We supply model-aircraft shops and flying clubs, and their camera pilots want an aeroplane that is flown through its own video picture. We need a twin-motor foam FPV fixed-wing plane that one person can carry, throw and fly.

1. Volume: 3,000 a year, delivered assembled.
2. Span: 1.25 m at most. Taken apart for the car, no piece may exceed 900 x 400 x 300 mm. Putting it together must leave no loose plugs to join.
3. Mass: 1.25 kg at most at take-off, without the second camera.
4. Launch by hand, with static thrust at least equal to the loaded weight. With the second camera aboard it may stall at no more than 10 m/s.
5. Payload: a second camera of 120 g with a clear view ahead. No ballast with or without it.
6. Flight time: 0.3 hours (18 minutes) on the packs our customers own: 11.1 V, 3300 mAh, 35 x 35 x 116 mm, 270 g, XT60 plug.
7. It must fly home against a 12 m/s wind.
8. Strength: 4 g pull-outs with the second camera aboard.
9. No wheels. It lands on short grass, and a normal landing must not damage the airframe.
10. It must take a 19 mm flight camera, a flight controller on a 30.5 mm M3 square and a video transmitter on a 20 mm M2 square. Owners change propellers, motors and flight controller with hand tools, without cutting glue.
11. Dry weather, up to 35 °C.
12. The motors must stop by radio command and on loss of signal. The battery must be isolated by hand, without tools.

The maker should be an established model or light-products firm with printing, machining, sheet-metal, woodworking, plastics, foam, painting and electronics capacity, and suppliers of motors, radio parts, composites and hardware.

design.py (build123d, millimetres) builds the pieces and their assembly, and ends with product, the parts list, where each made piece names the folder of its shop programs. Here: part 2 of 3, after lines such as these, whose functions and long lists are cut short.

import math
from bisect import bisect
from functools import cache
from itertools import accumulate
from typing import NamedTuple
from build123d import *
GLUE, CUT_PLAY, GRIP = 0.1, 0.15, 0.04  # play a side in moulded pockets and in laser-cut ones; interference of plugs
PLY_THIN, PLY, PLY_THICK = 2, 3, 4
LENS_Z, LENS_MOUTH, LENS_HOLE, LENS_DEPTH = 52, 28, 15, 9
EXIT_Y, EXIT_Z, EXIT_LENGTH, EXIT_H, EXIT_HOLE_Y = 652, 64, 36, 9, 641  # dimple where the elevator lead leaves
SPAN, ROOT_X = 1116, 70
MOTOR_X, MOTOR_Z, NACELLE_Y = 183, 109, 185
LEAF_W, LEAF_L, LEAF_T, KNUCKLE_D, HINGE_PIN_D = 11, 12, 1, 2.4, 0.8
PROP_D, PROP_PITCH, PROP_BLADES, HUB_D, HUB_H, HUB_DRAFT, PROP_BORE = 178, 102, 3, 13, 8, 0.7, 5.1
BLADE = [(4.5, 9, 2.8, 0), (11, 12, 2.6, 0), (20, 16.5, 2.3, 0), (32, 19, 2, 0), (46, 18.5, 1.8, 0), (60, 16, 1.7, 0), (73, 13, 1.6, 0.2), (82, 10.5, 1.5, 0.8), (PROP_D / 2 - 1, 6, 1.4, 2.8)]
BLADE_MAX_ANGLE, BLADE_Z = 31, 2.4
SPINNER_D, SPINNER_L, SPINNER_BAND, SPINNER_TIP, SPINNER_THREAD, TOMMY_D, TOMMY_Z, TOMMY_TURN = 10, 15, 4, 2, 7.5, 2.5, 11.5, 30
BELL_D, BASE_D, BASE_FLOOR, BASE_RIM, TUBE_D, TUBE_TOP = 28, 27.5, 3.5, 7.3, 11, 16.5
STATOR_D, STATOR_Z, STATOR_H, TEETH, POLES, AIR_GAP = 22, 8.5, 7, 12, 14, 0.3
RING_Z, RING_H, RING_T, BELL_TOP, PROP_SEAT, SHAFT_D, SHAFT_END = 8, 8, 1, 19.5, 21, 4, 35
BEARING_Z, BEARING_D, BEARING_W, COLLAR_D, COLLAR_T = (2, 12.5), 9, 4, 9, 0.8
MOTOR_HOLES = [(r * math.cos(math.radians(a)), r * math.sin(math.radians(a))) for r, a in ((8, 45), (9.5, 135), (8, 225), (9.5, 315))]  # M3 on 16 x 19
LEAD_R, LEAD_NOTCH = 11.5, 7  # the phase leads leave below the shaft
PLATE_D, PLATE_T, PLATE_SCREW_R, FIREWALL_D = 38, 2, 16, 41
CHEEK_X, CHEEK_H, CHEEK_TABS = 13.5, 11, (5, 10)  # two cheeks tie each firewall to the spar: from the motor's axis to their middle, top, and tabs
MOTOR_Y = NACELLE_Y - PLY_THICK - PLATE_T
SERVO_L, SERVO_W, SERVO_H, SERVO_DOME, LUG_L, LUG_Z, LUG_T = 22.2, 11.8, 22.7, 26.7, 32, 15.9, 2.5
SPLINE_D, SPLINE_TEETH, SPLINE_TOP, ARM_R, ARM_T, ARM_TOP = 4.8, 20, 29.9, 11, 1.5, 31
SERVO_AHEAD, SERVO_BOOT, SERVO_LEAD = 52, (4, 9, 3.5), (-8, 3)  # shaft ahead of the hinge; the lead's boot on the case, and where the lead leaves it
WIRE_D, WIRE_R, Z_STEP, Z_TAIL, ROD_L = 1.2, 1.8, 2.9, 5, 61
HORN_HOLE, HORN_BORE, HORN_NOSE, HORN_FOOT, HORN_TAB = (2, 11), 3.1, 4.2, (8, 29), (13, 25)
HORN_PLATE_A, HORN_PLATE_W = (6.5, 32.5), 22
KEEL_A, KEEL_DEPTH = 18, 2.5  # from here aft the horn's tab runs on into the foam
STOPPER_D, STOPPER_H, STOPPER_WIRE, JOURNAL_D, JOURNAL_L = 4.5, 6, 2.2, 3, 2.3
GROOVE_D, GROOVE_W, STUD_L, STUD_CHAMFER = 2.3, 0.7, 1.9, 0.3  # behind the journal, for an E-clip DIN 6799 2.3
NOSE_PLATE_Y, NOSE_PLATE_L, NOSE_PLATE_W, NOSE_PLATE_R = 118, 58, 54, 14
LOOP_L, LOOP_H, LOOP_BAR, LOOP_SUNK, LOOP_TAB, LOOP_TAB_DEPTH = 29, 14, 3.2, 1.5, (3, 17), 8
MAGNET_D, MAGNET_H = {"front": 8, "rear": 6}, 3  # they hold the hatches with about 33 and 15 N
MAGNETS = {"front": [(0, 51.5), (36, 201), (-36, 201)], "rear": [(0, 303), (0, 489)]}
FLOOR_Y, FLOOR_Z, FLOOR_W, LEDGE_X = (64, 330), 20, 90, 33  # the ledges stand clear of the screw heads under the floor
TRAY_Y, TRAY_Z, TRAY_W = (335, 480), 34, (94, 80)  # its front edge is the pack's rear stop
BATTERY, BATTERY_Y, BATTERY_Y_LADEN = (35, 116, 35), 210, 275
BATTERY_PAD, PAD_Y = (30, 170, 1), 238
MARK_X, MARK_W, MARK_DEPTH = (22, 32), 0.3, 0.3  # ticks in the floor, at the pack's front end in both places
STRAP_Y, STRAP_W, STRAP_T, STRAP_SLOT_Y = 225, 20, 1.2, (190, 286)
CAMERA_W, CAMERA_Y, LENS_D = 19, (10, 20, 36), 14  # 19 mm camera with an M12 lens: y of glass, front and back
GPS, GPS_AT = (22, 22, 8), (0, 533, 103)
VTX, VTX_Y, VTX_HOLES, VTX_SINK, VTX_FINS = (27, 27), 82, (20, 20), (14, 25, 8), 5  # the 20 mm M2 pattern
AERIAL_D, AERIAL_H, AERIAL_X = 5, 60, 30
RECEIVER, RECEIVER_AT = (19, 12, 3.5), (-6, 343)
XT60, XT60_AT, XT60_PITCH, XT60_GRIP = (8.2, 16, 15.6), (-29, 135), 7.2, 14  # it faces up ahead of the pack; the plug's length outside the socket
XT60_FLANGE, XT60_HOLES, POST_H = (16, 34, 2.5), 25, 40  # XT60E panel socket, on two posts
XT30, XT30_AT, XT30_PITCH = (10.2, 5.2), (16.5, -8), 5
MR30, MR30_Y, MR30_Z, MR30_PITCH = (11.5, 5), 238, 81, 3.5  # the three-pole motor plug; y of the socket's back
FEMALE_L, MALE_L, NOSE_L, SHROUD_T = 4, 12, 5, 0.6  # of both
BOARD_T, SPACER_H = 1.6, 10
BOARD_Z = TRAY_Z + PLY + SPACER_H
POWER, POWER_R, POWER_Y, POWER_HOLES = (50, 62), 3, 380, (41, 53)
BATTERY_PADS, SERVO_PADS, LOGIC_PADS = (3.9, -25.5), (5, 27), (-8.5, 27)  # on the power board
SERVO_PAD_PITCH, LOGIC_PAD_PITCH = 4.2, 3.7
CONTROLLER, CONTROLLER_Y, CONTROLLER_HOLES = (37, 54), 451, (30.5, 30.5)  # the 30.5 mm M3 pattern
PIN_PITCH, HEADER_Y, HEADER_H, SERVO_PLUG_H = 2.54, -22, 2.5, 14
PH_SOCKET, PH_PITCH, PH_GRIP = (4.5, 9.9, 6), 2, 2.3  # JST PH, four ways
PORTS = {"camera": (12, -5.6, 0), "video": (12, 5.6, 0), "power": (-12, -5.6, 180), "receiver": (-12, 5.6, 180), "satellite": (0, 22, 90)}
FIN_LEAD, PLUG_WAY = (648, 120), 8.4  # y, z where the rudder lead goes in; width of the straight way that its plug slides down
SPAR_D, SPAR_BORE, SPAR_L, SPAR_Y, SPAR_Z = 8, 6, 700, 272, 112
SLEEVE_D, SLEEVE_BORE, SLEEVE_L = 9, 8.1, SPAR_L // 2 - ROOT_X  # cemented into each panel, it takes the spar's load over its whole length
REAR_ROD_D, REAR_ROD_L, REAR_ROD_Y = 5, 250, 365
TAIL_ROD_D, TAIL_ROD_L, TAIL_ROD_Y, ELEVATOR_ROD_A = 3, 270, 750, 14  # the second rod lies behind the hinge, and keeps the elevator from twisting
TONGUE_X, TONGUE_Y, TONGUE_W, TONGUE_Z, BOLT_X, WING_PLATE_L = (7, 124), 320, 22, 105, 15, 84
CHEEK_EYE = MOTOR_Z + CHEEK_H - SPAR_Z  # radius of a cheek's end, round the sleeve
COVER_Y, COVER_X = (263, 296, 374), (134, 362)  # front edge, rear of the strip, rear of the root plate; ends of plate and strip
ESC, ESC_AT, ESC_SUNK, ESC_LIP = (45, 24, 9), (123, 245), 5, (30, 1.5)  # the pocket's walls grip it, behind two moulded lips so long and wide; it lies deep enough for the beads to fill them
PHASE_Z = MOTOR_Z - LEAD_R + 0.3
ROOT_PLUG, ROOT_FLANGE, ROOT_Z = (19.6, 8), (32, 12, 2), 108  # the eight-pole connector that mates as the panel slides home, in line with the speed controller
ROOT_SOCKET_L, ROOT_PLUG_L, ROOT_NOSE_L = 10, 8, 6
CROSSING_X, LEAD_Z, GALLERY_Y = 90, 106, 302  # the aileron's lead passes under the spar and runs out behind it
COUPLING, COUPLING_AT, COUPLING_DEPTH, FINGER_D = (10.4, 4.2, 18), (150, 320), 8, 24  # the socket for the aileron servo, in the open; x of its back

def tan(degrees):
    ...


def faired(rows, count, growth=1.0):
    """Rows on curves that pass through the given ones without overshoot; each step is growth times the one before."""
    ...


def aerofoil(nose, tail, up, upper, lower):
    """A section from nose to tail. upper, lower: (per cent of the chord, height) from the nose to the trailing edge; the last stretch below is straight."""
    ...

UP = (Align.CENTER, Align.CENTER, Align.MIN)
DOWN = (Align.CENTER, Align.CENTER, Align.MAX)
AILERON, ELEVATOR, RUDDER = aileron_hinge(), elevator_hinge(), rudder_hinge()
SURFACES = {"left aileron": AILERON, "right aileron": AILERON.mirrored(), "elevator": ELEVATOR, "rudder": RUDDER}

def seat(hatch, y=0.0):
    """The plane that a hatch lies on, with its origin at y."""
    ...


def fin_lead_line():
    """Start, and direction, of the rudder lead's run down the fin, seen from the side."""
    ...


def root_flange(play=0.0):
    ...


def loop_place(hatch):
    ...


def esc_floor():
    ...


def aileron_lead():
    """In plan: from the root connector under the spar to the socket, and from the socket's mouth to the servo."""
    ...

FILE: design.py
# ================================================================ Plywood and sheet

def make_nose_plate():
    """A shield of three tangent arcs; y runs forward from its straight edge."""
    half, r = NOSE_PLATE_W / 2, NOSE_PLATE_R
    flank = ((NOSE_PLATE_L - r) ** 2 + half ** 2 - r ** 2) / (2 * (half - r))
    centre = Vector(half - flank, 0)
    meet = centre + (Vector(0, NOSE_PLATE_L - r) - centre).normalized() * flank
    with BuildPart() as plate:
        with BuildSketch():
            with BuildLine():
                Line((-half, 0), (half, 0))
                RadiusArc((half, 0), meet, -flank)
                ThreePointArc(meet, (0, NOSE_PLATE_L), (-meet.X, meet.Y))
                RadiusArc((-meet.X, meet.Y), (-half, 0), -flank)
            make_face()
            fillet(vertices().group_by(Axis.Y)[0], 1)
        extrude(amount=PLY_THIN)
    return plate.part


def make_hatch_loop():
    arch = (LOOP_L ** 2 + LOOP_H ** 2) / (2 * LOOP_H) - 6
    centre = (math.sqrt(arch ** 2 - (arch - LOOP_H - LOOP_SUNK) ** 2), LOOP_H - arch)
    with BuildPart() as loop:
        with BuildSketch():
            with Locations(centre):
                Circle(arch)
            with Locations((-1, -LOOP_SUNK)):
                Rectangle(LOOP_L + 1, 2 * LOOP_H, align=(Align.MIN, Align.MIN), mode=Mode.INTERSECT)
            fillet(vertices().sort_by(Axis.Y)[-1], 2.5)
            with Locations((LOOP_TAB[0], 0)):
                Rectangle(LOOP_TAB[1] - LOOP_TAB[0], LOOP_TAB_DEPTH, align=(Align.MIN, Align.MAX))
            chamfer(vertices().group_by(Axis.Y)[0], 1)
        extrude(amount=PLY / 2, both=True)
        with BuildSketch():
            with Locations(centre):
                Circle(arch - LOOP_BAR)
            with Locations((0, LOOP_BAR - LOOP_SUNK + 0.5)):
                Rectangle(LOOP_L - LOOP_BAR, 2 * LOOP_H, align=(Align.MIN, Align.MIN), mode=Mode.INTERSECT)
            fillet(vertices(), 0.6)
        extrude(amount=PLY, both=True, mode=Mode.SUBTRACT)
    return loop.part


def lead_notch(rim):
    """The notch through which the phase leads pass."""
    with BuildSketch() as notch, Locations((0, -LEAD_R + 1.7)):
        RectangleRounded(LEAD_NOTCH, rim, 1.5, align=(Align.CENTER, Align.MAX))
    return notch.sketch


PLATE_SCREWS = [(PLATE_SCREW_R, 0), (-PLATE_SCREW_R, 0)]
PILOT_D = 1.6


def make_firewall():
    with BuildPart() as firewall:
        with BuildSketch():
            Circle(FIREWALL_D / 2)
            for x, y in MOTOR_HOLES[:2]:  # radial slots that clear the motor screws' heads and the shaft
                SlotCenterToCenter(2 * math.hypot(x, y), 6.4, rotation=math.degrees(math.atan2(y, x)), mode=Mode.SUBTRACT)
            add(lead_notch(FIREWALL_D), mode=Mode.SUBTRACT)
            with GridLocations(2 * CHEEK_X, sum(CHEEK_TABS), 2, 2):  # for the cheeks' tabs
                Rectangle(PLY + 2 * CUT_PLAY, CHEEK_TABS[1] - CHEEK_TABS[0] + 2 * CUT_PLAY, mode=Mode.SUBTRACT)
        extrude(amount=PLY_THICK)
        with Locations(*PLATE_SCREWS):
            Hole(PILOT_D / 2)
    return firewall.part


def make_mount_cheek():
    """x aft from the nacelle's nose, y up from the motor's axis. Its tabs are glued in the firewall, and the spar's sleeve passes through its eye."""
    x, y = SPAR_Y - NACELLE_Y, SPAR_Z - MOTOR_Z
    with BuildPart() as cheek:
        with BuildSketch():
            with BuildLine():
                Polyline((x, CHEEK_H), (0, CHEEK_H), (0, -CHEEK_H), (x / 3, -CHEEK_H), (x / 2, y - CHEEK_EYE), (x, y - CHEEK_EYE))
                ThreePointArc((x, y - CHEEK_EYE), (x + CHEEK_EYE, y), (x, CHEEK_H))
            make_face()
            with GridLocations(0, sum(CHEEK_TABS), 1, 2):
                Rectangle(PLY_THICK - 0.3, CHEEK_TABS[1] - CHEEK_TABS[0], align=(Align.MAX, Align.CENTER))
            chamfer(vertices().group_by(Axis.X)[0], 0.5)
            with Locations((x, y)):
                Circle(SLEEVE_D / 2 + CUT_PLAY, mode=Mode.SUBTRACT)
            with Locations((x / 2, y)), GridLocations(17, 0, 4, 1):  # glue keys
                Circle(4, mode=Mode.SUBTRACT)
        extrude(amount=PLY / 2, both=True)
    return cheek.part


def make_socket_bridge():
    """It lies between the two wing sockets and takes the push of mating; their leads run in its forks."""
    half = ROOT_X - ROOT_SOCKET_L - ROOT_FLANGE[2]
    with BuildPart() as bridge:
        with BuildSketch():
            Rectangle(2 * half, ROOT_FLANGE[0])
            chamfer(vertices(), 1)
            with GridLocations(2 * half, 0, 2, 1):
                RectangleRounded(2 * half - 6, ROOT_PLUG[0] - 2, 2, mode=Mode.SUBTRACT)
        extrude(amount=PLY / 2, both=True)
    return bridge.part


def make_motor_plate():
    with BuildPart() as plate:
        with BuildSketch():
            Circle(PLATE_D / 2)
            Circle(3.5, mode=Mode.SUBTRACT)
            with Locations(*MOTOR_HOLES):
                Circle(1.7, mode=Mode.SUBTRACT)
            with Locations(*PLATE_SCREWS):
                Circle(1.2, mode=Mode.SUBTRACT)
            add(lead_notch(PLATE_D), mode=Mode.SUBTRACT)
        extrude(amount=PLATE_T)
    return plate.part


def make_horn_plate():
    with BuildPart() as plate:
        with BuildSketch():
            with Locations((sum(HORN_PLATE_A) / 2, 0)):
                RectangleRounded(HORN_PLATE_A[1] - HORN_PLATE_A[0], HORN_PLATE_W, 1.5)
            with Locations((sum(HORN_TAB) / 2, 0)):
                Rectangle(HORN_TAB[1] - HORN_TAB[0] + 2 * CUT_PLAY, PLY_THIN + 2 * CUT_PLAY, mode=Mode.SUBTRACT)
        extrude(amount=PLY_THIN)
    return plate.part


def make_horn():
    """x aft from the hinge, y up from the surface."""
    (x, y), (toe, heel), t = HORN_HOLE, HORN_FOOT, PLY_THIN
    with BuildPart() as horn:
        with BuildSketch():
            with BuildLine():
                foot = Polyline((toe, t), (HORN_TAB[0], t), (HORN_TAB[0], 0), (KEEL_A, 0), (KEEL_A + 0.5, -KEEL_DEPTH), (HORN_TAB[1] - 0.5, -KEEL_DEPTH), (HORN_TAB[1], 0),
                                (HORN_TAB[1], t), (heel, t), (heel, 2 * t))
                ends = []
                for corner, turn in ((foot @ 1, 1), (foot @ 0, -1)):
                    reach = corner - Vector(x, y)
                    ends.append(Vector(x, y) + reach.normalized().rotate(Axis.Z, turn * math.degrees(math.acos(HORN_NOSE / reach.length))) * HORN_NOSE)
                    Line(corner, ends[-1])
                ThreePointArc(ends[0], (x - HORN_NOSE, y), ends[1])
            make_face()
            with Locations(HORN_HOLE):
                Circle(HORN_BORE / 2, mode=Mode.SUBTRACT)
        extrude(amount=t / 2, both=True)
    return horn.part


def corners(pattern, y):
    return [(sx * pattern[0] / 2, y + sy * pattern[1] / 2) for sx in (1, -1) for sy in (1, -1)]


SPACERS, VTX_SPACERS = corners(POWER_HOLES, POWER_Y) + corners(CONTROLLER_HOLES, CONTROLLER_Y), corners(VTX_HOLES, VTX_Y)
POSTS = [(XT60_AT[0], XT60_AT[1] + side * XT60_HOLES / 2) for side in (1, -1)]
MARKS = [y - BATTERY[1] / 2 for y in (BATTERY_Y, BATTERY_Y_LADEN)]


def make_battery_floor():
    with BuildPart() as floor:
        with BuildSketch():
            with Locations((0, sum(FLOOR_Y) / 2)):
                RectangleRounded(FLOOR_W, FLOOR_Y[1] - FLOOR_Y[0], 4)
            with Locations((0, sum(STRAP_SLOT_Y) / 2)), GridLocations(BATTERY[0] + 3, 0, 2, 1):
                Rectangle(3, STRAP_SLOT_Y[1] - STRAP_SLOT_Y[0], mode=Mode.SUBTRACT)
            with Locations((0, XT60_AT[1] - 12)):
                RectangleRounded(30, 44, 6, mode=Mode.SUBTRACT)
            with Locations((AERIAL_X, VTX_Y)):
                Circle(AERIAL_D / 2 + CUT_PLAY, mode=Mode.SUBTRACT)
            with Locations(*POSTS):
                Circle(1.7, mode=Mode.SUBTRACT)
            with Locations(*VTX_SPACERS):
                Circle(1.2, mode=Mode.SUBTRACT)
        extrude(amount=PLY)
        with Locations(*((sum(MARK_X) / 2, y, PLY) for y in MARKS)):
            Box(MARK_X[1] - MARK_X[0], MARK_W, MARK_DEPTH, align=DOWN, mode=Mode.SUBTRACT)
    return floor.part


def tray_outline(play=0.0):
    (y0, y1), (wide, narrow) = TRAY_Y, TRAY_W
    return Face(Wire.make_polygon([(wide / 2 + play, y0 - play), (narrow / 2 + play, y1 + play), (-narrow / 2 - play, y1 + play), (-wide / 2 - play, y0 - play)]))


def make_tray():
    with BuildPart() as tray:
        with BuildSketch():
            add(tray_outline())
            fillet(vertices(), 4)
            with Locations(*SPACERS):
                Circle(1.7, mode=Mode.SUBTRACT)
            for (wide, long), y in ((POWER_HOLES, POWER_Y), (CONTROLLER_HOLES, CONTROLLER_Y)):
                with Locations((0, y)):
                    RectangleRounded(wide + 12, long - 14, 6, mode=Mode.SUBTRACT)
        extrude(amount=PLY)
    return tray.part


NUT_BARREL = 4.2


def make_wing_plate():
    with BuildPart() as plate:
        with BuildSketch():
            RectangleRounded(WING_PLATE_L, TONGUE_W, 3)
            with GridLocations(2 * BOLT_X, 0, 2, 1):
                Circle(NUT_BARREL / 2 + CUT_PLAY, mode=Mode.SUBTRACT)
        extrude(amount=PLY)
    return plate.part


def make_wing_tongue():
    with BuildPart() as tongue:
        with BuildSketch():
            with Locations((sum(TONGUE_X) / 2, 0)):
                RectangleRounded(TONGUE_X[1] - TONGUE_X[0], TONGUE_W, 6)
            with Locations((BOLT_X, 0)):
                Circle(1.7, mode=Mode.SUBTRACT)
            with Locations(((ROOT_X + TONGUE_X[1]) / 2, 0)), GridLocations(16, 0, 3, 1):  # glue keys
                Circle(4, mode=Mode.SUBTRACT)
        extrude(amount=PLY)
    return tongue.part


def make_power_board():
    with BuildPart() as board:
        with BuildSketch():
            RectangleRounded(*POWER, POWER_R)
            with GridLocations(*POWER_HOLES, 2, 2):
                Circle(1.6, mode=Mode.SUBTRACT)
            with Locations(*((side * XT30_AT[0], XT30_AT[1]) for side in (1, -1))), GridLocations(XT30_PITCH, 0, 2, 1):
                Circle(0.9, mode=Mode.SUBTRACT)
            with Locations((0, BATTERY_PADS[1])), GridLocations(2 * BATTERY_PADS[0], 0, 2, 1):
                Circle(1.25, mode=Mode.SUBTRACT)
        extrude(amount=BOARD_T)
    return board.part


# ================================================================ Propellers, turned and bent pieces

def blade_chord(radius, chord, back, hand):
    """Nose and tail of a blade's chord. The blade lies along x; hand 1 turns from x to y and pulls toward z."""
    angle = math.radians(min(math.degrees(math.atan(PROP_PITCH / (2 * math.pi * radius))), BLADE_MAX_ANGLE))
    along, middle = Vector(0, hand * math.cos(angle), math.sin(angle)), Vector(radius, -hand * back, BLADE_Z)
    return middle + along * (chord / 2), middle - along * (chord / 2)


def blade_section(radius, chord, thick, back, hand):
    nose, tail = blade_chord(radius, chord, back, hand)
    up = (nose - tail).cross(Vector(-hand, 0, 0)).normalized()
    upper = [(3, 0.3 * thick), (14, 0.6 * thick), (35, 0.75 * thick), (68, 0.62 * thick), (100, 0.5)]  # a blunt trailing edge that fills
    return aerofoil(nose, tail, up, upper, [(3, 0.18 * thick), (14, 0.25 * thick), (35, 0.25 * thick), (100, 0.35)])


def propeller(hand):
    with BuildPart() as blade:
        loft([blade_section(*row, hand) for row in faired(BLADE, 16)])
    with BuildPart() as prop:
        with BuildSketch():
            Circle(HUB_D / 2)
        extrude(amount=HUB_H, taper=HUB_DRAFT)
        with PolarLocations(0, PROP_BLADES):
            add(blade.part)
        Hole(PROP_BORE / 2)  # for the M5 shaft
    return prop.part


def make_propeller_left():
    return propeller(1)


def make_propeller_right():
    return propeller(-1)


def spinner_flank():
    """Radius of the bullet's flank, and where it meets the round tip."""
    half, tip, high = SPINNER_D / 2, SPINNER_TIP, SPINNER_L - SPINNER_BAND
    flank = ((high - tip) ** 2 + half ** 2 - tip ** 2) / (2 * (half - tip))
    centre = Vector(half - flank, SPINNER_BAND)
    return flank, centre + (Vector(0, SPINNER_L - tip) - centre).normalized() * flank


SPINNER_DRILL = (4.2, SPINNER_THREAD + 1.3)  # diameter, depth


def make_spinner_nut():
    flank, meet = spinner_flank()
    half, (drill, depth) = SPINNER_D / 2, SPINNER_DRILL
    with BuildPart() as nut:
        with BuildSketch(Plane.XZ):
            with BuildLine():
                Polyline((0, SPINNER_L), (0, depth), (drill / 2, depth), (drill / 2, SPINNER_THREAD), (2.5, SPINNER_THREAD), (2.5, 0.3), (2.8, 0), (half, 0), (half, SPINNER_BAND))
                RadiusArc((half, SPINNER_BAND), meet, -flank)
                RadiusArc(meet, (0, SPINNER_L), -SPINNER_TIP)
            make_face()
        revolve(axis=Axis.Z)
        with Locations((0, 0, TOMMY_Z)):
            Cylinder(TOMMY_D / 2, SPINNER_D, rotation=(0, 90, 0), mode=Mode.SUBTRACT)
    return nut.part


STOPPER_TAP, STOPPER_DRILL = STOPPER_H - STOPPER_WIRE, STOPPER_H - STOPPER_WIRE + 0.7  # depths of the M2 hole


def make_stopper():
    """The barrel grips the wire with a set screw; its journal turns in the horn. z = 0 is the shoulder."""
    r, j, end, floor = STOPPER_D / 2, JOURNAL_D / 2, -JOURNAL_L - STUD_L, STOPPER_H - STOPPER_DRILL
    with BuildPart() as stopper:
        with BuildSketch(Plane.XZ):
            Polygon((0, end), (j - STUD_CHAMFER, end), (j, end + STUD_CHAMFER), (j, 0), (r, 0), (r, STOPPER_H - 0.3), (r - 0.3, STOPPER_H),
                    (1, STOPPER_H), (1, STOPPER_H - STOPPER_TAP), (0.8, STOPPER_H - STOPPER_TAP), (0.8, floor), (0, floor - 0.8 / tan(59)), align=None)
            with Locations((GROOVE_D / 2, -JOURNAL_L)):
                Rectangle(j, GROOVE_W, align=(Align.MIN, Align.MAX), mode=Mode.SUBTRACT)
        revolve(axis=Axis.Z)
        with Locations((0, 0, STOPPER_WIRE)):
            Cylinder(WIRE_D / 2 + 0.05, 2 * STOPPER_D, rotation=(0, 90, 0), mode=Mode.SUBTRACT)
    return stopper.part


def make_pushrod():
    """The Z-bend's cross leg lies along z, in the servo arm's hole."""
    with BuildPart() as rod:
        with BuildLine() as path:
            FilletPolyline((-Z_TAIL, 0, -Z_STEP), (0, 0, -Z_STEP), (0, 0, Z_STEP), (ROD_L, 0, Z_STEP), radius=WIRE_R)
        with BuildSketch(Plane((-Z_TAIL, 0, -Z_STEP), z_dir=(1, 0, 0))):
            Circle(WIRE_D / 2)
        sweep(path=path.wire())
    return rod.part


# ================================================================ Bought: motor

def turned(*outline):
    """A round piece from its half section (radius, z)."""
    with BuildPart() as piece:
        with BuildSketch(Plane.XZ):
            Polygon(*outline, align=None)
        revolve(axis=Axis.Z)
    return piece.part


def tube(outside, bore, z0, z1):
    return turned((bore / 2, z0), (outside / 2, z0), (outside / 2, z1), (bore / 2, z1))


def make_motor_base():
    r, seat_r, (rear, front) = BASE_D / 2, BEARING_D / 2, BEARING_Z
    with BuildPart() as base:
        add(turned((seat_r, 0), (r - 0.6, 0), (r, 0.6), (r, BASE_RIM), (r - 0.8, BASE_RIM), (r - 0.8, BASE_FLOOR), (TUBE_D / 2, BASE_FLOOR), (TUBE_D / 2, TUBE_TOP), (seat_r, TUBE_TOP),
                   (seat_r, front), (seat_r - 0.6, front), (seat_r - 0.6, rear + BEARING_W), (seat_r, rear + BEARING_W)))
        with BuildSketch():
            with Locations(*MOTOR_HOLES):
                Circle(1.5)
            with PolarLocations(LEAD_R - 0.5, 4):
                SlotOverall(LEAD_NOTCH + 0.6, 3.4, rotation=90)
        extrude(amount=BASE_FLOOR, mode=Mode.SUBTRACT)
    return base.part


def make_motor_stator():
    with BuildPart() as stator:
        with BuildSketch(Plane.XY.offset(STATOR_Z)):
            Circle(STATOR_D / 2)
            Circle(STATOR_D / 2 - 0.8, mode=Mode.SUBTRACT)
            with PolarLocations(STATOR_D / 2, TEETH, start_angle=180 / TEETH):
                Rectangle(3, 1.4, mode=Mode.SUBTRACT)
            Circle(TUBE_D / 2 + 1.2)
            with PolarLocations(8.5, TEETH):
                Rectangle(4.4, 1.6)
            Circle(TUBE_D / 2, mode=Mode.SUBTRACT)
        extrude(amount=STATOR_H)
    return stator.part


def make_motor_winding():
    """Twelve coils round the teeth, and the ring of wire that links them."""
    with BuildPart() as coil:
        with BuildSketch(Plane.YZ.offset(6.9)), Locations((0, STATOR_Z + STATOR_H / 2)):
            RectangleRounded(3.4, STATOR_H + 2.4, 1.3)
            Rectangle(1.6, STATOR_H, mode=Mode.SUBTRACT)
        extrude(amount=3)
    with BuildPart() as winding:
        add(tube(2 * LEAD_R + 1, 16, STATOR_Z - 2.4, STATOR_Z - 1))
        with PolarLocations(0, TEETH):
            add(coil.part)
    return winding.part


def make_motor_ring():
    return tube(BELL_D, BELL_D - 2 * RING_T, RING_Z, RING_Z + RING_H)


def make_motor_magnet():
    with BuildPart() as magnet:
        add(tube(BELL_D - 2 * RING_T, STATOR_D + 2 * AIR_GAP, STATOR_Z, STATOR_Z + STATOR_H))
        with Locations((BELL_D / 2, 0, STATOR_Z)):
            Box(BELL_D / 2, 4.2, STATOR_H, align=UP, mode=Mode.INTERSECT)
    return magnet.part


def make_motor_bell():
    r, rim, bore = BELL_D / 2, RING_Z + RING_H, SHAFT_D / 2
    with BuildPart() as bell:
        add(turned((bore, TUBE_TOP), (2.75, TUBE_TOP), (2.75, TUBE_TOP + 0.5), (4, BELL_TOP - 1.7), (r - 2.6, BELL_TOP - 1.7), (r - 1.2, rim + 0.4), (r - 1.2, rim), (r, rim), (r, rim + 1.6),
                   (r - 1.9, BELL_TOP), (5, BELL_TOP), (5, PROP_SEAT - COLLAR_T), (bore, PROP_SEAT - COLLAR_T)))
        with BuildSketch(Plane.XY.offset(TUBE_TOP)), PolarLocations(8.4, 6):
            SlotOverall(6.2, 4.4, rotation=90)
        extrude(amount=PROP_SEAT - TUBE_TOP, mode=Mode.SUBTRACT)
    return bell.part


CLIP_GROOVE, CLIP_T = 3.2, 0.6


def make_motor_shaft():
    r, g, z = SHAFT_D / 2, CLIP_GROOVE / 2, BEARING_Z[0]
    return turned((0, 0.4), (r, 0.4), (r, z - CLIP_T - 0.05), (g, z - CLIP_T - 0.05), (g, z), (r, z), (r, PROP_SEAT - COLLAR_T),
                  (COLLAR_D / 2, PROP_SEAT - COLLAR_T), (COLLAR_D / 2, PROP_SEAT), (2.5, PROP_SEAT), (2.5, SHAFT_END - 0.5), (2, SHAFT_END), (0, SHAFT_END))


def e_clip(groove, outside, mouth):
    """It lies on z = 0 and opens toward x."""
    with BuildPart() as clip:
        with BuildSketch():
            Circle(outside / 2)
            Circle(groove / 2, mode=Mode.SUBTRACT)
            Rectangle(outside, mouth, align=(Align.MIN, Align.CENTER), mode=Mode.SUBTRACT)
        extrude(amount=CLIP_T)
    return clip.part


def make_motor_clip():
    return e_clip(CLIP_GROOVE, 7, 2.7)


def make_bearing_inner():
    return tube(5.6, SHAFT_D, 0, BEARING_W)


def make_bearing_outer():
    r = BEARING_D / 2
    return turned((3.7, 0), (r, 0), (r, BEARING_W), (3.7, BEARING_W), (3.7, BEARING_W - 0.3), (2.85, BEARING_W - 0.3), (2.85, 0.3), (3.7, 0.3))


# ================================================================ Bought: servo

def spline():
    """The servo's 20-tooth output."""
    return Face(Wire.make_polygon([Vector(SPLINE_D / 2 - 0.25 * (k % 2), 0).rotate(Axis.Z, 180 * k / SPLINE_TEETH) for k in range(2 * SPLINE_TEETH)]))


def make_servo_case():
    middle = (SERVO_L - SERVO_W) / 2
    with BuildPart() as case:
        with BuildSketch(), Locations((middle, 0)):
            RectangleRounded(SERVO_L, SERVO_W, 0.8)
        extrude(amount=SERVO_H)
        with BuildSketch(Plane.XY.offset(LUG_Z)), Locations((middle, 0)):
            RectangleRounded(LUG_L, SERVO_W, 0.8)
            with GridLocations(LUG_L - 4.4, 0, 2, 1):
                Circle(1, mode=Mode.SUBTRACT)
        extrude(amount=LUG_T)
        with BuildSketch(Plane.XY.offset(SERVO_H)):
            Circle(SERVO_W / 2 - 0.1)
            with Locations((SERVO_W / 2, 0)):
                Circle(2.8)
        extrude(amount=SERVO_DOME - SERVO_H)
        with Locations((-SERVO_W / 2, 0)):
            Box(*SERVO_BOOT, align=(Align.MAX, Align.CENTER, Align.MIN))
        with Locations((0, 0, SERVO_DOME)):
            Cylinder(SPLINE_D / 2 + 0.05, 6, align=DOWN, mode=Mode.SUBTRACT)
    return case.part


def make_servo_output():
    with BuildPart() as output:
        with Locations((0, 0, SERVO_DOME)):
            Cylinder(SPLINE_D / 2, 5.9, align=DOWN)
        with BuildSketch(Plane.XY.offset(SERVO_DOME)):
            add(spline())
        extrude(amount=SPLINE_TOP - SERVO_DOME)
        with Locations((0, 0, SPLINE_TOP)):
            Cylinder(1, 5, align=DOWN, mode=Mode.SUBTRACT)
    return output.part


def make_servo_arm():
    with BuildPart() as arm:
        add(tube(7, 2.2, SERVO_DOME + 0.3, ARM_TOP))
        with BuildSketch(Plane.XY.offset(ARM_TOP)):
            Polygon((1.5, -2.7), (ARM_R, -2), (ARM_R, 2), (1.5, 2.7), align=None)
            with Locations((ARM_R, 0)):
                Circle(2)
            with Locations(*((ARM_R - 2.5 * k, 0) for k in range(3))):
                Circle(WIRE_D / 2 + 0.05, mode=Mode.SUBTRACT)
        extrude(amount=-ARM_T)
        with BuildSketch(Plane.XY.offset(SERVO_DOME)):
            add(spline())
        extrude(amount=SPLINE_TOP - SERVO_DOME, mode=Mode.SUBTRACT)
    return arm.part


# ================================================================ Bought: electrics, all

def brick(size, radius):
    """A sleeved unit that stands on z = 0."""
    with BuildPart() as unit:
        Box(*size, align=UP)
        fillet(unit.edges(), radius)
    return unit.part


def make_battery():
    return brick(BATTERY, 2.5)


def make_battery_pad():
    with BuildPart() as pad:
        Box(*BATTERY_PAD, align=UP)
    return pad.part


def make_speed_controller():
    return brick(ESC, 0.8)


def make_battery_strap():
    wide, high = BATTERY[0], BATTERY[2] + BATTERY_PAD[2] + PLY
    with BuildPart() as strap:
        with BuildSketch(Plane.XZ), Locations((0, high / 2)):
            RectangleRounded(wide + 2 * STRAP_T, high + 2 * STRAP_T, 2)
            Rectangle(wide, high, mode=Mode.SUBTRACT)
        extrude(amount=STRAP_W / 2, both=True)
    return strap.part


def make_camera():
    """It looks along z from its back at z = 0."""
    glass, front, back = CAMERA_Y
    with BuildPart() as camera:
        Box(CAMERA_W, CAMERA_W, back - front, align=UP)
        fillet(camera.edges().filter_by(Axis.Z), 2)
        add(turned((0, 1), (6, 1), (6, back - glass - 5), (LENS_D / 2, back - glass - 5), (LENS_D / 2, back - glass), (5, back - glass), (4, back - glass - 1), (0, back - glass - 0.3)))
    return camera.part


def module(size, can):
    """A small board with its shielding can or aerial patch."""
    with BuildPart() as unit:
        Box(size[0], size[1], size[2] - can, align=UP)
        Box(size[0] - 4, size[1] - 4, size[2], align=UP)
    return unit.part


def make_satellite_receiver():
    return module(GPS, 3)


def make_video_transmitter():
    wide, long, high = VTX_SINK
    with BuildPart() as unit:
        with BuildSketch():
            RectangleRounded(*VTX, 2)
            with GridLocations(*VTX_HOLES, 2, 2):
                Circle(1.1, mode=Mode.SUBTRACT)
        extrude(amount=BOARD_T)
        with Locations((0, 0, BOARD_T)):
            Box(wide, long, 2.5, align=UP)
            with GridLocations((wide - 1) / (VTX_FINS - 1), 0, VTX_FINS, 1):
                Box(1, long, high, align=UP)
    return unit.part


def make_radio_receiver():
    return module(RECEIVER, 1.5)


def make_video_aerial():
    r = AERIAL_D / 2
    return turned((0, 0), (r, 0), (r, 14), (1.2, 16), (1.2, AERIAL_H - 28), (r, AERIAL_H - 26), (r, AERIAL_H - 1), (r - 1, AERIAL_H), (0, AERIAL_H))


def keyed(wide, high, key):
    """A plug's section, with two corners cut so that it fits one way only."""
    return Face(Wire.make_polygon([(-wide / 2, -high / 2), (wide / 2 - key, -high / 2), (wide / 2, key - high / 2), (wide / 2, high / 2 - key), (wide / 2 - key, high / 2), (-wide / 2, high / 2)]))


def socket(wide, high, length, depth, wall):
    """Its mouth lies at z = length."""
    with BuildPart() as shell:
        extrude(keyed(wide, high, high / 4), length)
        extrude(Pos(0, 0, length) * keyed(wide - 2 * wall, high - 2 * wall, high / 4 - wall / 2), -depth, mode=Mode.SUBTRACT)
    return shell.part


def plug(wide, high, length, depth, wall, lead_in=0.3):
    """Its shoulder lies at z = 0."""
    with BuildPart() as body:
        extrude(keyed(wide - 2 * wall + GRIP, high - 2 * wall + GRIP, high / 4 - wall / 2), -depth)
        chamfer(body.edges().group_by(Axis.Z)[0], lead_in)
        extrude(keyed(wide, high, high / 4), length)
    return body.part


def make_xt60_socket():
    """The mouth lies in its flange; z = 0 is the flange's underside."""
    wide, long, thick = XT60_FLANGE
    with BuildPart() as body:
        with BuildSketch():
            SlotOverall(long, wide)
            add(keyed(XT60[2], XT60[0], XT60[0] / 4), mode=Mode.SUBTRACT)
            with GridLocations(XT60_HOLES, 0, 2, 1):
                Circle(1.6, mode=Mode.SUBTRACT)
        extrude(amount=thick)
        with Locations((0, 0, thick - XT60[1])):
            add(socket(XT60[2], XT60[0], XT60[1], 7.5, 0.8))
    return body.part


def make_xt60_plug():
    return plug(XT60[2], XT60[0], XT60_GRIP, 7.5, 0.8)


def make_root_socket():
    """z outboard, from its mouth."""
    with BuildPart() as body:
        with Locations((0, 0, -ROOT_SOCKET_L)):
            add(socket(*ROOT_PLUG, ROOT_SOCKET_L, ROOT_NOSE_L, 1))
        with BuildSketch(Plane.XY.offset(-ROOT_SOCKET_L)):
            add(root_flange())
        extrude(amount=-ROOT_FLANGE[2])
    return body.part


def make_root_plug():
    """z outboard, from its shoulder."""
    with BuildPart() as body:
        add(plug(*ROOT_PLUG, ROOT_PLUG_L, ROOT_NOSE_L, 1, lead_in=1))
        with BuildSketch(Plane.XY.offset(ROOT_PLUG_L)):
            add(root_flange())
        extrude(amount=ROOT_FLANGE[2])
    return body.part

def female(section):
    """The live half of a power connector: it stands on z = 0, nose up."""
    with BuildPart() as body:
        add(plug(*section, FEMALE_L, NOSE_L, SHROUD_T))
        mirror(about=Plane.XY.offset(FEMALE_L / 2), mode=Mode.REPLACE)
    return body.part


def male(section):
    """The half with the pins: its shroud opens downward at z = 0."""
    with BuildPart() as shell:
        add(socket(*section, MALE_L, NOSE_L, SHROUD_T))
        mirror(about=Plane.XY.offset(MALE_L / 2), mode=Mode.REPLACE)
    return shell.part


def make_xt30_socket():
    with BuildPart() as body:
        add(female(XT30))
        with GridLocations(XT30_PITCH, 0, 2, 1):
            Cylinder(0.8, 3, align=DOWN)
    return body.part


def make_xt30_plug():
    return male(XT30)


def make_motor_socket():
    return female(MR30)


def make_motor_plug():
    return male(MR30)


OUTPUTS = ["right aileron", "right motor", "rudder", "supply", "elevator", "left motor", "left aileron"]  # the header's rows, from -x
PIN, PIN_H = 0.64, 6


def make_flight_controller():
    with BuildPart() as board:
        with BuildSketch():
            RectangleRounded(*CONTROLLER, 2)
            with GridLocations(*CONTROLLER_HOLES, 2, 2):
                Circle(1.6, mode=Mode.SUBTRACT)
        extrude(amount=BOARD_T)
        with Locations((0, 0, BOARD_T)):
            Box(10, 10, 1.4, align=UP)  # processor
            with Locations((0, 12)), GridLocations(6, 0, 2, 1):  # gyro and barometer
                Box(3, 3, 1, align=UP)
            with Locations((0, -11.5)):  # on-screen display
                Box(9.7, 4.4, 1.1, align=UP)
            with Locations((0, HEADER_Y)):
                Box(len(OUTPUTS) * PIN_PITCH, 3 * PIN_PITCH, HEADER_H, align=UP)
                with GridLocations(PIN_PITCH, PIN_PITCH, len(OUTPUTS), 3):
                    Box(PIN, PIN, HEADER_H + PIN_H, align=UP)
        for x, y, turn in PORTS.values():
            with Locations(Location((x, y, BOARD_T), turn + 90)):
                add(socket(PH_SOCKET[1], PH_SOCKET[0], PH_SOCKET[2], 4.5, 0.6))
    return board.part


def make_ph_plug():
    return plug(PH_SOCKET[1], PH_SOCKET[0], PH_GRIP, 4.5, 0.6)


def servo_plug_section(play=0.0):
    return Rot(0, 0, 90) * keyed(3 * PIN_PITCH + 0.2 + 2 * play, PIN_PITCH - 0.1 + 2 * play, 0.5)


def make_servo_socket():
    """Three pins in a keyed shroud; z = 0 is its floor."""
    wide, high, long = COUPLING
    with BuildPart() as body:
        with Locations((0, 0, COUPLING_DEPTH)):
            Box(high, wide, long, align=DOWN)
        extrude(servo_plug_section(GLUE), COUPLING_DEPTH, mode=Mode.SUBTRACT)
        with GridLocations(0, PIN_PITCH, 1, 3):
            Box(PIN, PIN, PIN_H, align=UP)
    return body.part


def make_servo_plug():
    with BuildPart() as body:
        extrude(servo_plug_section(), SERVO_PLUG_H)
        with GridLocations(0, PIN_PITCH, 1, 3):
            Box(PIN - GRIP, PIN - GRIP, PIN_H + 1, align=UP, mode=Mode.SUBTRACT)
    return body.part


# ================================================================ Bought: stock and fasteners

def make_main_spar():
    return tube(SPAR_D, SPAR_BORE, -SPAR_L / 2, SPAR_L / 2)


def make_spar_sleeve():
    return tube(SLEEVE_D, SLEEVE_BORE, -SLEEVE_L / 2, SLEEVE_L / 2)


def rod(d, length):
    return turned((0, -length / 2), (d / 2 - 0.4, -length / 2), (d / 2, 0.4 - length / 2), (d / 2, length / 2 - 0.4), (d / 2 - 0.4, length / 2), (0, length / 2))


def make_rear_rod():
    return rod(REAR_ROD_D, REAR_ROD_L)


def make_tail_rod():
    return rod(TAIL_ROD_D, TAIL_ROD_L)


def hinge_leaf(way):
    """z along the pin, x aft. The fixed leaf (-1) has the outer knuckles and the pin, the moving one (1) the middle knuckle."""
    third, r = LEAF_W / 3, KNUCKLE_D / 2
    with BuildPart() as leaf:
        with BuildSketch(Plane.XZ), Locations((way * LEAF_L / 2, 0)):
            Rectangle(LEAF_L, LEAF_W)
            chamfer(vertices().group_by(Axis.X)[-1 if way > 0 else 0], 1)
            with Locations((way, 0)), GridLocations(4.5, 5, 2, 2):  # glue keys
                Circle(1.1, mode=Mode.SUBTRACT)
        extrude(amount=LEAF_T / 2, both=True)
        Cylinder(r + 0.2, LEAF_W, mode=Mode.SUBTRACT)
        with Locations(*((0, 0, z) for z in ([0] if way > 0 else [third, -third]))):
            Cylinder(r, third - 0.2)
            Box(KNUCKLE_D, LEAF_T, third - 0.2, align=(Align.MIN if way > 0 else Align.MAX, Align.CENTER, Align.CENTER))
        Cylinder(HINGE_PIN_D / 2 + 0.03 * (way > 0), LEAF_W - 0.2, mode=Mode.SUBTRACT if way > 0 else Mode.ADD)
    return leaf.part


def make_fixed_leaf():
    return hinge_leaf(-1)


def make_moving_leaf():
    return hinge_leaf(1)


def screw(d, length, head, high, crown, recess, point=0.12):
    """The head stands on z = 0; recess is the width of its hexagon socket, or, negative, of its cross."""
    r, tip = d / 2, point * d
    with BuildPart() as body:
        add(turned((0, -length), (max(r - tip, 0.2), -length), (r, tip - length), (r, 0), (head / 2, 0), (head / 2, 0.4 * high), ((head + crown) / 4 + 0.15, 0.78 * high), (crown / 2, high), (0, high)))
        with BuildSketch(Plane.XY.offset(high)):
            if recess > 0:
                RegularPolygon(recess / 2, 6, major_radius=False)
            else:
                Rectangle(-recess, d / 4)
                Rectangle(d / 4, -recess)
        extrude(amount=-0.6 * high, mode=Mode.SUBTRACT)
    return body.part


def make_motor_screw():
    return screw(3, 5, 5.7, 1.65, 2.6, 2)


def make_plate_screw():
    return screw(2.2, 6.5, 4.2, 1.8, 2.8, -2.2, 0.8)


def make_arm_screw():
    return screw(2, 5, 4, 1.6, 2.4, -2)


def make_board_screw():
    return screw(3, 6, 5.6, 2.4, 3.2, -3)


def make_video_screw():
    return screw(2, 6, 4, 1.6, 2.4, -2)


def make_wing_bolt():
    return screw(3, 8, 5.6, 2.4, 3.2, -3)


def make_wing_washer():
    return tube(7, 3.2, 0, 0.5)


SET_SCREW_L = 3


def make_set_screw():
    with BuildPart() as body:
        add(turned((0, -SET_SCREW_L), (0.75, -SET_SCREW_L), (1, 0.25 - SET_SCREW_L), (1, 0), (0, 0)))
        with BuildSketch():
            RegularPolygon(0.45, 6, major_radius=False)
        extrude(amount=-1.2, mode=Mode.SUBTRACT)
    return body.part


def make_stopper_clip():
    return e_clip(GROOVE_D, 6, 1.94)


def make_blind_nut():
    """Its flange lies under z = 0; the prongs that bite into the plywood are left out"""
    return turned((1.5, -1), (4.5, -1), (4.5, 0), (NUT_BARREL / 2, 0), (NUT_BARREL / 2, PLY - 0.2), (1.5, PLY - 0.2))


def hex_spacer(flats, thread, length):
    with BuildPart() as spacer:
        with BuildSketch():
            RegularPolygon(flats / 2, 6, major_radius=False)
            Circle(thread / 2, mode=Mode.SUBTRACT)
        extrude(amount=length)
    return spacer.part


def make_spacer():
    return hex_spacer(5.5, 3, SPACER_H)


def make_video_spacer():
    return hex_spacer(4, 2, SPACER_H)


def make_socket_post():
    return hex_spacer(5.5, 3, POST_H)


def magnet(d):
    r = d / 2
    return turned((0, 0), (r - 0.15, 0), (r, 0.2), (r, MAGNET_H - 0.2), (r - 0.15, MAGNET_H), (0, MAGNET_H))


def make_front_magnet():
    return magnet(MAGNET_D["front"])


def make_rear_magnet():
    return magnet(MAGNET_D["rear"])


# ================================================================ Places

SIDES = {"left": 1, "right": -1}
BOARD_TOP = BOARD_Z + BOARD_T
FLOOR_TOP = FLOOR_Z + PLY
BATTERY_Z, POST_TOP, VTX_Z = FLOOR_TOP + BATTERY_PAD[2], FLOOR_TOP + POST_H, FLOOR_TOP + SPACER_H


def on_motor(side, z=0.0, turn=0.0, x=0.0, y=0.0):
    """z forward from the motor's mounting face, y up."""
    return Plane((side * MOTOR_X, MOTOR_Y, MOTOR_Z), x_dir=(1, 0, 0), z_dir=(0, -1, 0)).location * Location((x, y, z), turn)


def across(y, z, x=0.0):
    return Plane((x, y, z), z_dir=(1, 0, 0)).location


def on_cheek(x):
    return Plane((x, NACELLE_Y, MOTOR_Z), x_dir=(0, 1, 0), z_dir=(1, 0, 0)).location


def on_root(side):
    return Plane((side * ROOT_X, ESC_AT[1], ROOT_Z), x_dir=(0, 1, 0), z_dir=(side, 0, 0)).location


def on_coupling(side):
    return Plane((side * (COUPLING_AT[0] + COUPLING[2] - COUPLING_DEPTH), COUPLING_AT[1], LEAD_Z), x_dir=(0, 0, 1), z_dir=(side, 0, 0)).location


def header(output):
    return Vector((OUTPUTS.index(output) - len(OUTPUTS) // 2) * PIN_PITCH, CONTROLLER_Y + HEADER_Y, BOARD_TOP + HEADER_H)


def port(name):
    return Vector(PORTS[name][0], CONTROLLER_Y + PORTS[name][1], BOARD_TOP + PH_SOCKET[2])


def on_xt30(side, z=0.0):
    return Location((side * XT30_AT[0], POWER_Y + XT30_AT[1], BOARD_TOP + z), 90 - 90 * side)


def on_mr30(side, z=0.0):
    return on_motor(side, MOTOR_Y - MR30_Y + z, 0, 0, MR30_Z - MOTOR_Z)


def on_magnets(hatch):
    """Those under the seat, then those over it."""
    return [seat(hatch, y).location * Pos(x, 0, z) for z in (-MAGNET_H, 0) for x, y in MAGNETS[hatch]]


def on_xt60(z=0.0):
    return Location((*XT60_AT, POST_TOP + z), 90)


# ================================================================ Cables

def cable(d, colour, *points):
    """A lead through these corners, each rounded to a little over three diameters."""
    points = [Vector(p) for p in points]
    ways = [(b - a).normalized() for a, b in zip(points, points[1:])]
    through = [(points[0], ways[0])]
    for corner, before, after in zip(points[1:], ways, ways[1:]):
        back = max(3.3 * d * tan(before.get_angle(after) / 2), 1.5)
        through += [(corner - before * back, before), (corner + after * back, after)]
    through.append((points[-1], ways[-1]))
    return {"d": d, "finish": f"{colour} rubber", "through": [["frame", [round(v, 2) for v in p], [round(v, 3) for v in way]] for p, way in through]}


CORE = 0.9  # one core of a ribbon, 28 AWG


def ribbon(colours, pitch, *points):
    """Cores side by side, which fan out to their plug's pins at the last point; pitch is the step from pin to pin."""
    points, pitch = [Vector(p) for p in points], Vector(pitch)
    ways = [(b - a).normalized() for a, b in zip(points, points[1:])]
    spread, steps = pitch.normalized() * CORE, [pitch]
    for after, before in zip(ways[::-1], ways[-2::-1]):
        mitre = (before + after).normalized()
        steps.insert(0, spread - after * (spread.dot(mitre) / after.dot(mitre)))
        spread -= mitre * (2 * spread.dot(mitre))
    return [cable(CORE, colour, *(p + step * (k - (len(colours) - 1) / 2) for p, step in zip(points, [spread, *steps]))) for k, colour in enumerate(colours) if colour]


def cables():
    phase, supply, main = 1.8, 2.4, 3.4  # 20, 16 and 14 AWG
    servo_cores, data_cores, pins, ph_pins = ("brown", "red", "orange"), ("black", "red", "yellow", "white"), (0, PIN_PITCH, 0), (0, PH_PITCH, 0)
    leads, lane = [], 80  # lane: the height at which leads run to the header
    pin = lambda output: header(output) + Vector(0, 0, SERVO_PLUG_H)
    over = lambda p, z: (p.X, p.Y, z)
    plug_top = lambda name: port(name) + Vector(0, 0, PH_GRIP)
    esc_z, (esc_x, esc_y) = esc_floor() - ESC[2] / 2, ESC_AT
    flat, wing_side, hull_side = (0, CORE, 0), ROOT_X + ROOT_PLUG_L + ROOT_FLANGE[2], ROOT_X - ROOT_SOCKET_L - ROOT_FLANGE[2]
    for name, s in SIDES.items():
        mirrored = lambda *points: [(s * x, y, z) for x, y, z in points]
        # The phase leads hang slack in the nacelle's bay, so that their plugs can be taken out and parted by hand
        for k in (-1, 0, 1):
            x, pole, back, y = MOTOR_X + 2 * k, MOTOR_X + MR30_PITCH * k, MR30_Y - FEMALE_L - MALE_L, esc_y - 2 * k
            leads.append(cable(phase, "black", *mirrored((x, MOTOR_Y - STATOR_Z + 2.4, PHASE_Z), (x, NACELLE_Y + 11, PHASE_Z), (x, NACELLE_Y + 11, MR30_Z), (pole, back, MR30_Z))))
            leads.append(cable(phase, "black", *mirrored((pole, MR30_Y, MR30_Z), (x, COVER_Y[0] - 3, MR30_Z + 1), (x, COVER_Y[0] - 3, PHASE_Z - 2), (x, y, PHASE_Z - 2),
                                                         (MOTOR_X - CHEEK_X - 2, y, PHASE_Z + 1), (esc_x + ESC[0] / 2 + 5, y, esc_z), (esc_x + ESC[0] / 2, y, esc_z))))
        # Supply, throttle and aileron leads end on both halves of the root connector
        inner = esc_x - ESC[0] / 2
        for k, colour in ((-1, "red"), (1, "black")):
            x, y = XT30_AT[0] + k * XT30_PITCH / 2, esc_y - 4 - 1.6 * k
            top = (x, POWER_Y + XT30_AT[1], BOARD_TOP + FEMALE_L + MALE_L)
            leads.append(cable(supply, colour, *mirrored((inner, y, esc_z), (wing_side, y, ROOT_Z))))
            leads.append(cable(supply, colour, *mirrored((hull_side, y, ROOT_Z), (x, y, ROOT_Z), (x, y, 76), (*top[:2], 76), top)))
        end, y = pin(f"{name} motor"), esc_y + 1.5
        leads += ribbon(("black", None, "white"), flat, *mirrored((inner, y, esc_z), (wing_side, y, ROOT_Z)))
        leads += ribbon(("black", None, "white"), pins, (s * hull_side, y, ROOT_Z), (end.X, y, ROOT_Z), (end.X, y, lane), over(end, lane), end)
        end, servo, (tail, _) = pin(f"{name} aileron"), SURFACES[f"{name} aileron"], aileron_lead()
        y, mouth = tail[0][1], COUPLING_AT[0] + COUPLING[2] - COUPLING_DEPTH + SERVO_PLUG_H
        leads += ribbon(servo_cores, pins, servo.lead(), servo.lead(-7), *mirrored((mouth + 12, COUPLING_AT[1], LEAD_Z), (mouth, COUPLING_AT[1], LEAD_Z)))
        leads += ribbon(servo_cores, flat, *mirrored((wing_side, y, LEAD_Z), *((*corner, LEAD_Z) for corner in tail)))
        leads += ribbon(servo_cores, pins, (s * hull_side, y, ROOT_Z), (end.X, y, ROOT_Z), (end.X, y, lane), over(end, lane), end)
    end, turn = pin("elevator"), ELEVATOR.lead(-12)
    leads += ribbon(servo_cores, pins, ELEVATOR.lead(), turn, (turn.X, 689, turn.Z - 1.5), (33, EXIT_HOLE_Y + 3, EXIT_Z), (14, EXIT_HOLE_Y - 4, EXIT_Z), (end.X, 615, EXIT_Z + 5), (end.X, 470, 72), over(end, 72), end)
    end, way, hole, x = pin("rudder"), fin_lead_line()[1], Vector(0, *FIN_LEAD), RUDDER.lead().X
    leads += ribbon(servo_cores, pins, RUDDER.lead(), RUDDER.lead(-2), hole - way * 4 + Vector(x, 0, 0), hole + way * 6, hole + way * 44, (end.X, 615, 70), (end.X, 470, 72), over(end, 72), end)
    # Battery to its plug, with slack for the pack's travel; from the socket along the wall, clear of the pack, to the power board
    front, (x, y), mouth = BATTERY_Y - BATTERY[1] / 2, XT60_AT, POST_TOP + XT60_FLANGE[2]
    for k, colour in ((1, "red"), (-1, "black")):
        pole, pad, high, arch = y + k * XT60_PITCH / 2, Vector(k * BATTERY_PADS[0], POWER_Y + BATTERY_PADS[1], BOARD_TOP), BATTERY_Z + 25, mouth + XT60_GRIP + 12
        leads.append(cable(main, colour, (6 - 2 * k, front, high), (6 - 2 * k, pole - 20, high), (6 - 2 * k, pole - 20, arch), (x, pole, arch), (x, pole, mouth + XT60_GRIP)))
        low, wall, top = FLOOR_TOP + 11 + 3 * k, x - 9, 66 + 2.5 * k
        leads.append(cable(main, colour, (x, pole, mouth - XT60[1]), (x, pole, low), (wall, pole + 12, low), (wall, 300, low), (x - 2, TRAY_Y[0] + 2 - 3 * k, top), over(pad, top), pad))
    # Power board to flight controller, and its four peripherals
    for k, colour in enumerate(("black", "red")):
        pad, end = Vector(SERVO_PADS[0] + (k - 0.5) * SERVO_PAD_PITCH, POWER_Y + SERVO_PADS[1], BOARD_TOP), pin("supply") + Vector(pins) * (k - 1)
        leads.append(cable(1.4, colour, pad, over(pad, 71 + 2 * k), over(end, 71 + 2 * k), end))
    for k, colour in enumerate(("yellow", "red", "black", "white")):
        pad, end = Vector(LOGIC_PADS[0] + (k - 1.5) * LOGIC_PAD_PITCH, POWER_Y + LOGIC_PADS[1], BOARD_TOP), plug_top("power") + Vector(ph_pins) * (k - 1.5)
        leads.append(cable(CORE, colour, pad, over(pad, 62 + k), (end.X, CONTROLLER_Y + HEADER_Y - 8, 62 + k), over(end, 62 + k), end))
    end = plug_top("camera")
    leads += ribbon(data_cores, ph_pins, (0, CAMERA_Y[2], LENS_Z), (0, 56, LENS_Z), (37, 68, 69), (37, 290, 69), (24, end.Y - 12, 69), (24, end.Y, 69), over(end, 69), end)
    end, z = plug_top("video"), VTX_Z + BOARD_T / 2
    leads += ribbon(data_cores, ph_pins, (VTX[0] / 2, VTX_Y + 4, z), (21, VTX_Y + 4, z), (38, VTX_Y + 22, 42), (40, 140, 64), (40, 290, 64), (29, end.Y, 65), over(end, 65), end)
    leads.append(cable(1.2, "grey", (VTX[0] / 2, VTX_Y - 2, z), (AERIAL_X - AERIAL_D / 2, VTX_Y, z - 2)))  # coaxial
    end, z = plug_top("receiver"), TRAY_Z + PLY + 1.1
    leads += ribbon(data_cores, ph_pins, (RECEIVER_AT[0] - RECEIVER[0] / 2, RECEIVER_AT[1], z), (-31, RECEIVER_AT[1], z), (-31, 400, z), (-29, end.Y - 18, 65), (-29, end.Y, 65), over(end, 65), end)
    end = plug_top("satellite")
    return leads + ribbon(data_cores, (PH_PITCH, 0, 0), (0, GPS_AT[1] - 7, GPS_AT[2]), (0, GPS_AT[1] - 7, 66), over(end, 66), end)


# ================================================================ Order of assembly

def copies(piece, *numbers):
    return [f"{piece}-{n}" for n in numbers]


def share(piece, each, k):
    """The k-th unit's copies, where each unit has so many."""
    return copies(piece, *range(each * k + 1, each * (k + 1) + 1))


def put(names, way=None, travel=0, **more):
    return {"put": names if isinstance(names, list) else [names], **({"from": [round(v, 4) for v in way], "travel": travel} if way else {}), **more}


def motor_fixed(k):
    return copies("Motor base", k + 1) + copies("Motor stator", k + 1) + copies("Motor winding", k + 1) + share("Motor bearing outer", 2, k)


def motor_turning(k):
    return [f"Motor shaft {list(SIDES)[k]}-1", *(f"{piece}-{k + 1}" for piece in ("Motor bell", "Motor ring", "Motor clip"))] + share("Motor magnet", POLES, k) + share("Motor bearing inner", 2, k)


PANELS = {"left aileron": ("Aileron left-1", "Wing left-1"), "right aileron": ("Aileron right-1", "Wing right-1"),
          "elevator": ("Elevator-1", "Tailplane-1"), "rudder": ("Rudder-1", "Fin-1")}  # surface, what carries it
HINGES = [name for name, surface in SURFACES.items() for _ in surface.hinges]


def leaves(piece, name):
    return [f"{piece}-{n}" for n, axis in enumerate(HINGES, 1) if axis == name]


def magnets(hatch, over):
    return share(f"{hatch.capitalize()} magnet", len(MAGNETS[hatch]), over)


def hinge_steps(name):
    """The hinges go into their slits, and the surface onto their leaves."""
    surface = SURFACES[name]
    return [*(put([fixed, moving], path=[list(surface.aft * (LEAF_L + 2)), list(surface.out * 30)]) for fixed, moving in zip(leaves("Fixed leaf", name), leaves("Moving leaf", name))),
            put(PANELS[name][0], path=[list(surface.aft * (LEAF_L + 2)), list(surface.out * 30)]), *([put("Tail rod-2", surface.out, 10)] if name == "elevator" else [])]


def linkage_steps(name):
    """Servo, pushrod and horn are put together on the bench and set into their pockets; the stopper is clamped with the surface at neutral."""
    surface, n = SURFACES[name], list(SURFACES).index(name) + 1
    return [{"group": f"{name} horn", "steps": [put(f"Horn plate-{n}"), put(f"Horn-{n}", surface.slope()[1], 10), put(f"Stopper-{n}", surface.along, 15), put(f"Stopper clip-{n}", -surface.rod_way, 8)]},
            {"group": f"{name} linkage", "steps": [put([f"Servo case-{n}", f"Servo output-{n}"]), put(f"Servo arm-{n}", surface.along, 10), put(f"Arm screw-{n}", surface.along, 10),
                                                   put(f"Pushrod-{n}", in_place="threaded"),  # its Z-bend is hooked through the arm's hole
                                                   put(f"@{name} horn", surface.rod_way, 20)]},
            put(f"@{name} linkage", surface.out, 30), put(f"Set screw-{n}", surface.along, 8)]


def order():
    up, down, left, ahead, aft = (0, 0, 1), (0, 0, -1), (1, 0, 0), (0, -1, 0), (0, 1, 0)
    steps = [{"group": "tray", "steps": [put("Tray-1"), put(share("Spacer", 8, 0), up, 15), put(share("Board screw", 8, 0), down, 15),
                                         {"group": "power board", "steps": [put("Power board-1"), put(copies("XT30 socket", 1, 2), up, 10)]}, put("@power board", up, 15),
                                         put("Flight controller-1", up, 15), put(share("Board screw", 8, 1), up, 20), put("Radio receiver-1", up, 20)]},
             {"group": "floor", "steps": [put("Battery floor-1"), put([*share("Video spacer", 4, 0), *copies("Socket post", 1, 2), "Video aerial-1", "Battery pad-1"], up, 20),
                                          put(share("Video screw", 4, 0) + share("Post screw", 2, 0), down, 15), put("Video transmitter-1", up, 15), put(share("Video screw", 4, 1), up, 20),
                                          put("Battery strap-1", in_place="threaded")]},
             {"group": "wing plate", "steps": [put("Wing plate-1"), put(copies("Blind nut", 1, 2), down, 10)]},
             {"group": "tailplane", "steps": [put("Tailplane-1"), put("Tail rod-1", down, 15), *hinge_steps("elevator")]},
             {"group": "fin", "steps": [put("Fin-1"), *hinge_steps("rudder"), *linkage_steps("rudder")]},
             # The right half lies open: all leads are laid in it from the side, and plugged in. The battery socket comes on the power board's leads
             put("Fuselage right-1"), put("@tray", left, 70), put("@floor", left, 70), put("XT60 socket-1", path=[[0, 0, 15], [70, 0, 0]]), put(share("Post screw", 2, 1), up, 20),
             put("Root socket-2", left, 80), put("Socket bridge-1", left, 70), put("Root socket-1", left, 10), put("@wing plate", left, 70), put(["Camera-1", "Satellite receiver-1"], left, 30),
             put("@tailplane", left, 180), put("@fin", left, 40),
             put(share("Signal plug", len(PORTS), 0), up, 80), *(put(name, up, 80) for name in share("Servo plug", len(OUTPUTS), 0)), put(copies("XT30 plug", 1, 2), up, 20),
             # The elevator servo's plug has been passed through the hole in the left half; the servo waits outside until the halves are glued
             put("Fuselage left-1", left, 190), put(magnets("front", 0) + magnets("rear", 0), up, 30), *linkage_steps("elevator"),
             put("Main spar-1", left, 430), put("Rear rod-1", left, 205)]
    for k, (name, side) in enumerate(SIDES.items()):
        n, outboard = k + 1, (side, 0, 0)
        steps += [{"group": f"{name} motor", "steps": [put(motor_fixed(k) + motor_turning(k)), put(f"Motor plate-{n}", aft, 10), put(share("Motor screw", 4, k), aft, 10)]},
                  {"group": f"{name} mount", "steps": [put(f"Firewall-{n}"), put(share("Mount cheek", 2, k), aft, 10)]},
                  {"group": f"{name} motor plugs", "steps": [put(f"Motor socket-{n}"), put(f"Motor plug-{n}", ahead, 10)]},
                  # The root plug, speed controller and servo socket come as one loom, which is laid before the cover goes on
                  {"group": f"{name} wing", "steps": [put(f"Wing {name}-1"), put(f"@{name} mount", ahead, 110), put(f"Spar sleeve-{n}", (-side, 0, 0), SLEEVE_L + 10),
                                                      put([f"Wing tongue-{n}", f"Root plug-{n}", f"Speed controller-{n}", f"Servo socket-{n}"], down, 40),
                                                      put(f"Spar cover {name}-1", down, 40), put(f"@{name} motor", ahead, 20), put(share("Plate screw", 2, k), ahead, 30), put(f"@{name} motor plugs", down, 20),
                                                      *hinge_steps(f"{name} aileron"), *linkage_steps(f"{name} aileron"),
                                                      put(f"Servo plug-{len(OUTPUTS) + n}", path=[[side * (COUPLING_DEPTH + 0.5), 0, 0], [0, 0, -20]])]},
                  put(f"@{name} wing", outboard, 300)]
    steps += [put(copies("Wing washer", 1, 2), up, 30), put(copies("Wing bolt", 1, 2), up, 30)]
    for k, hatch in enumerate(("front", "rear")):
        steps.append({"group": f"{hatch} hatch", "steps": [put(f"{hatch.capitalize()} hatch-1"), put(magnets(hatch, 1), -seat(hatch).z_dir, 15), put(f"Hatch loop-{k + 1}", loop_place(hatch).y_dir, 15),
                                                           *([put("Nose plate-1", up, 10)] if hatch == "front" else [])]})
    # The propellers go on with no pack aboard, and the aeroplane leaves the works without one in it. The pilot fits and plugs it just before a flight, and takes it out after
    return steps + [put("@rear hatch", up, 50), put(["Propeller left-1", "Propeller right-1"], ahead, 25), put(["Spinner nut left-1", "Spinner nut right-1"], ahead, 15),
                    put("Battery-1", path=[[0, STRAP_Y - STRAP_W / 2 - 1 - BATTERY[1] / 2 - BATTERY_Y, 0], [0, 0, 110]]),
                    put("XT60 plug-1", up, 50), put("@front hatch", up, 50)]


if __name__ == "__main__":
    loop, firewall, motor_plate, horn, horn_plate, tongue = make_hatch_loop(), make_firewall(), make_motor_plate(), make_horn(), make_horn_plate(), make_wing_tongue()
    base, stator, winding, bell, flux_ring, pole = make_motor_base(), make_motor_stator(), make_motor_winding(), make_motor_bell(), make_motor_ring(), make_motor_magnet()
    motor_shaft, clip, inner_ring, outer_ring, spinner = make_motor_shaft(), make_motor_clip(), make_bearing_inner(), make_bearing_outer(), make_spinner_nut()
    servo_case, servo_output, servo_arm, pushrod, stopper = make_servo_case(), make_servo_output(), make_servo_arm(), make_pushrod(), make_stopper()
    motor_screw, plate_screw, arm_screw, set_screw, stopper_clip = make_motor_screw(), make_plate_screw(), make_arm_screw(), make_set_screw(), make_stopper_clip()
    board_screw, spacer, blind_nut, wing_bolt, wing_washer = make_board_screw(), make_spacer(), make_blind_nut(), make_wing_bolt(), make_wing_washer()
    front_magnet, rear_magnet, tail_rod, motor_socket, motor_plug = make_front_magnet(), make_rear_magnet(), make_tail_rod(), make_motor_socket(), make_motor_plug()
    esc, xt30_socket, xt30_plug, servo_plug, ph_plug, servo_socket = make_speed_controller(), make_xt30_socket(), make_xt30_plug(), make_servo_plug(), make_ph_plug(), make_servo_socket()
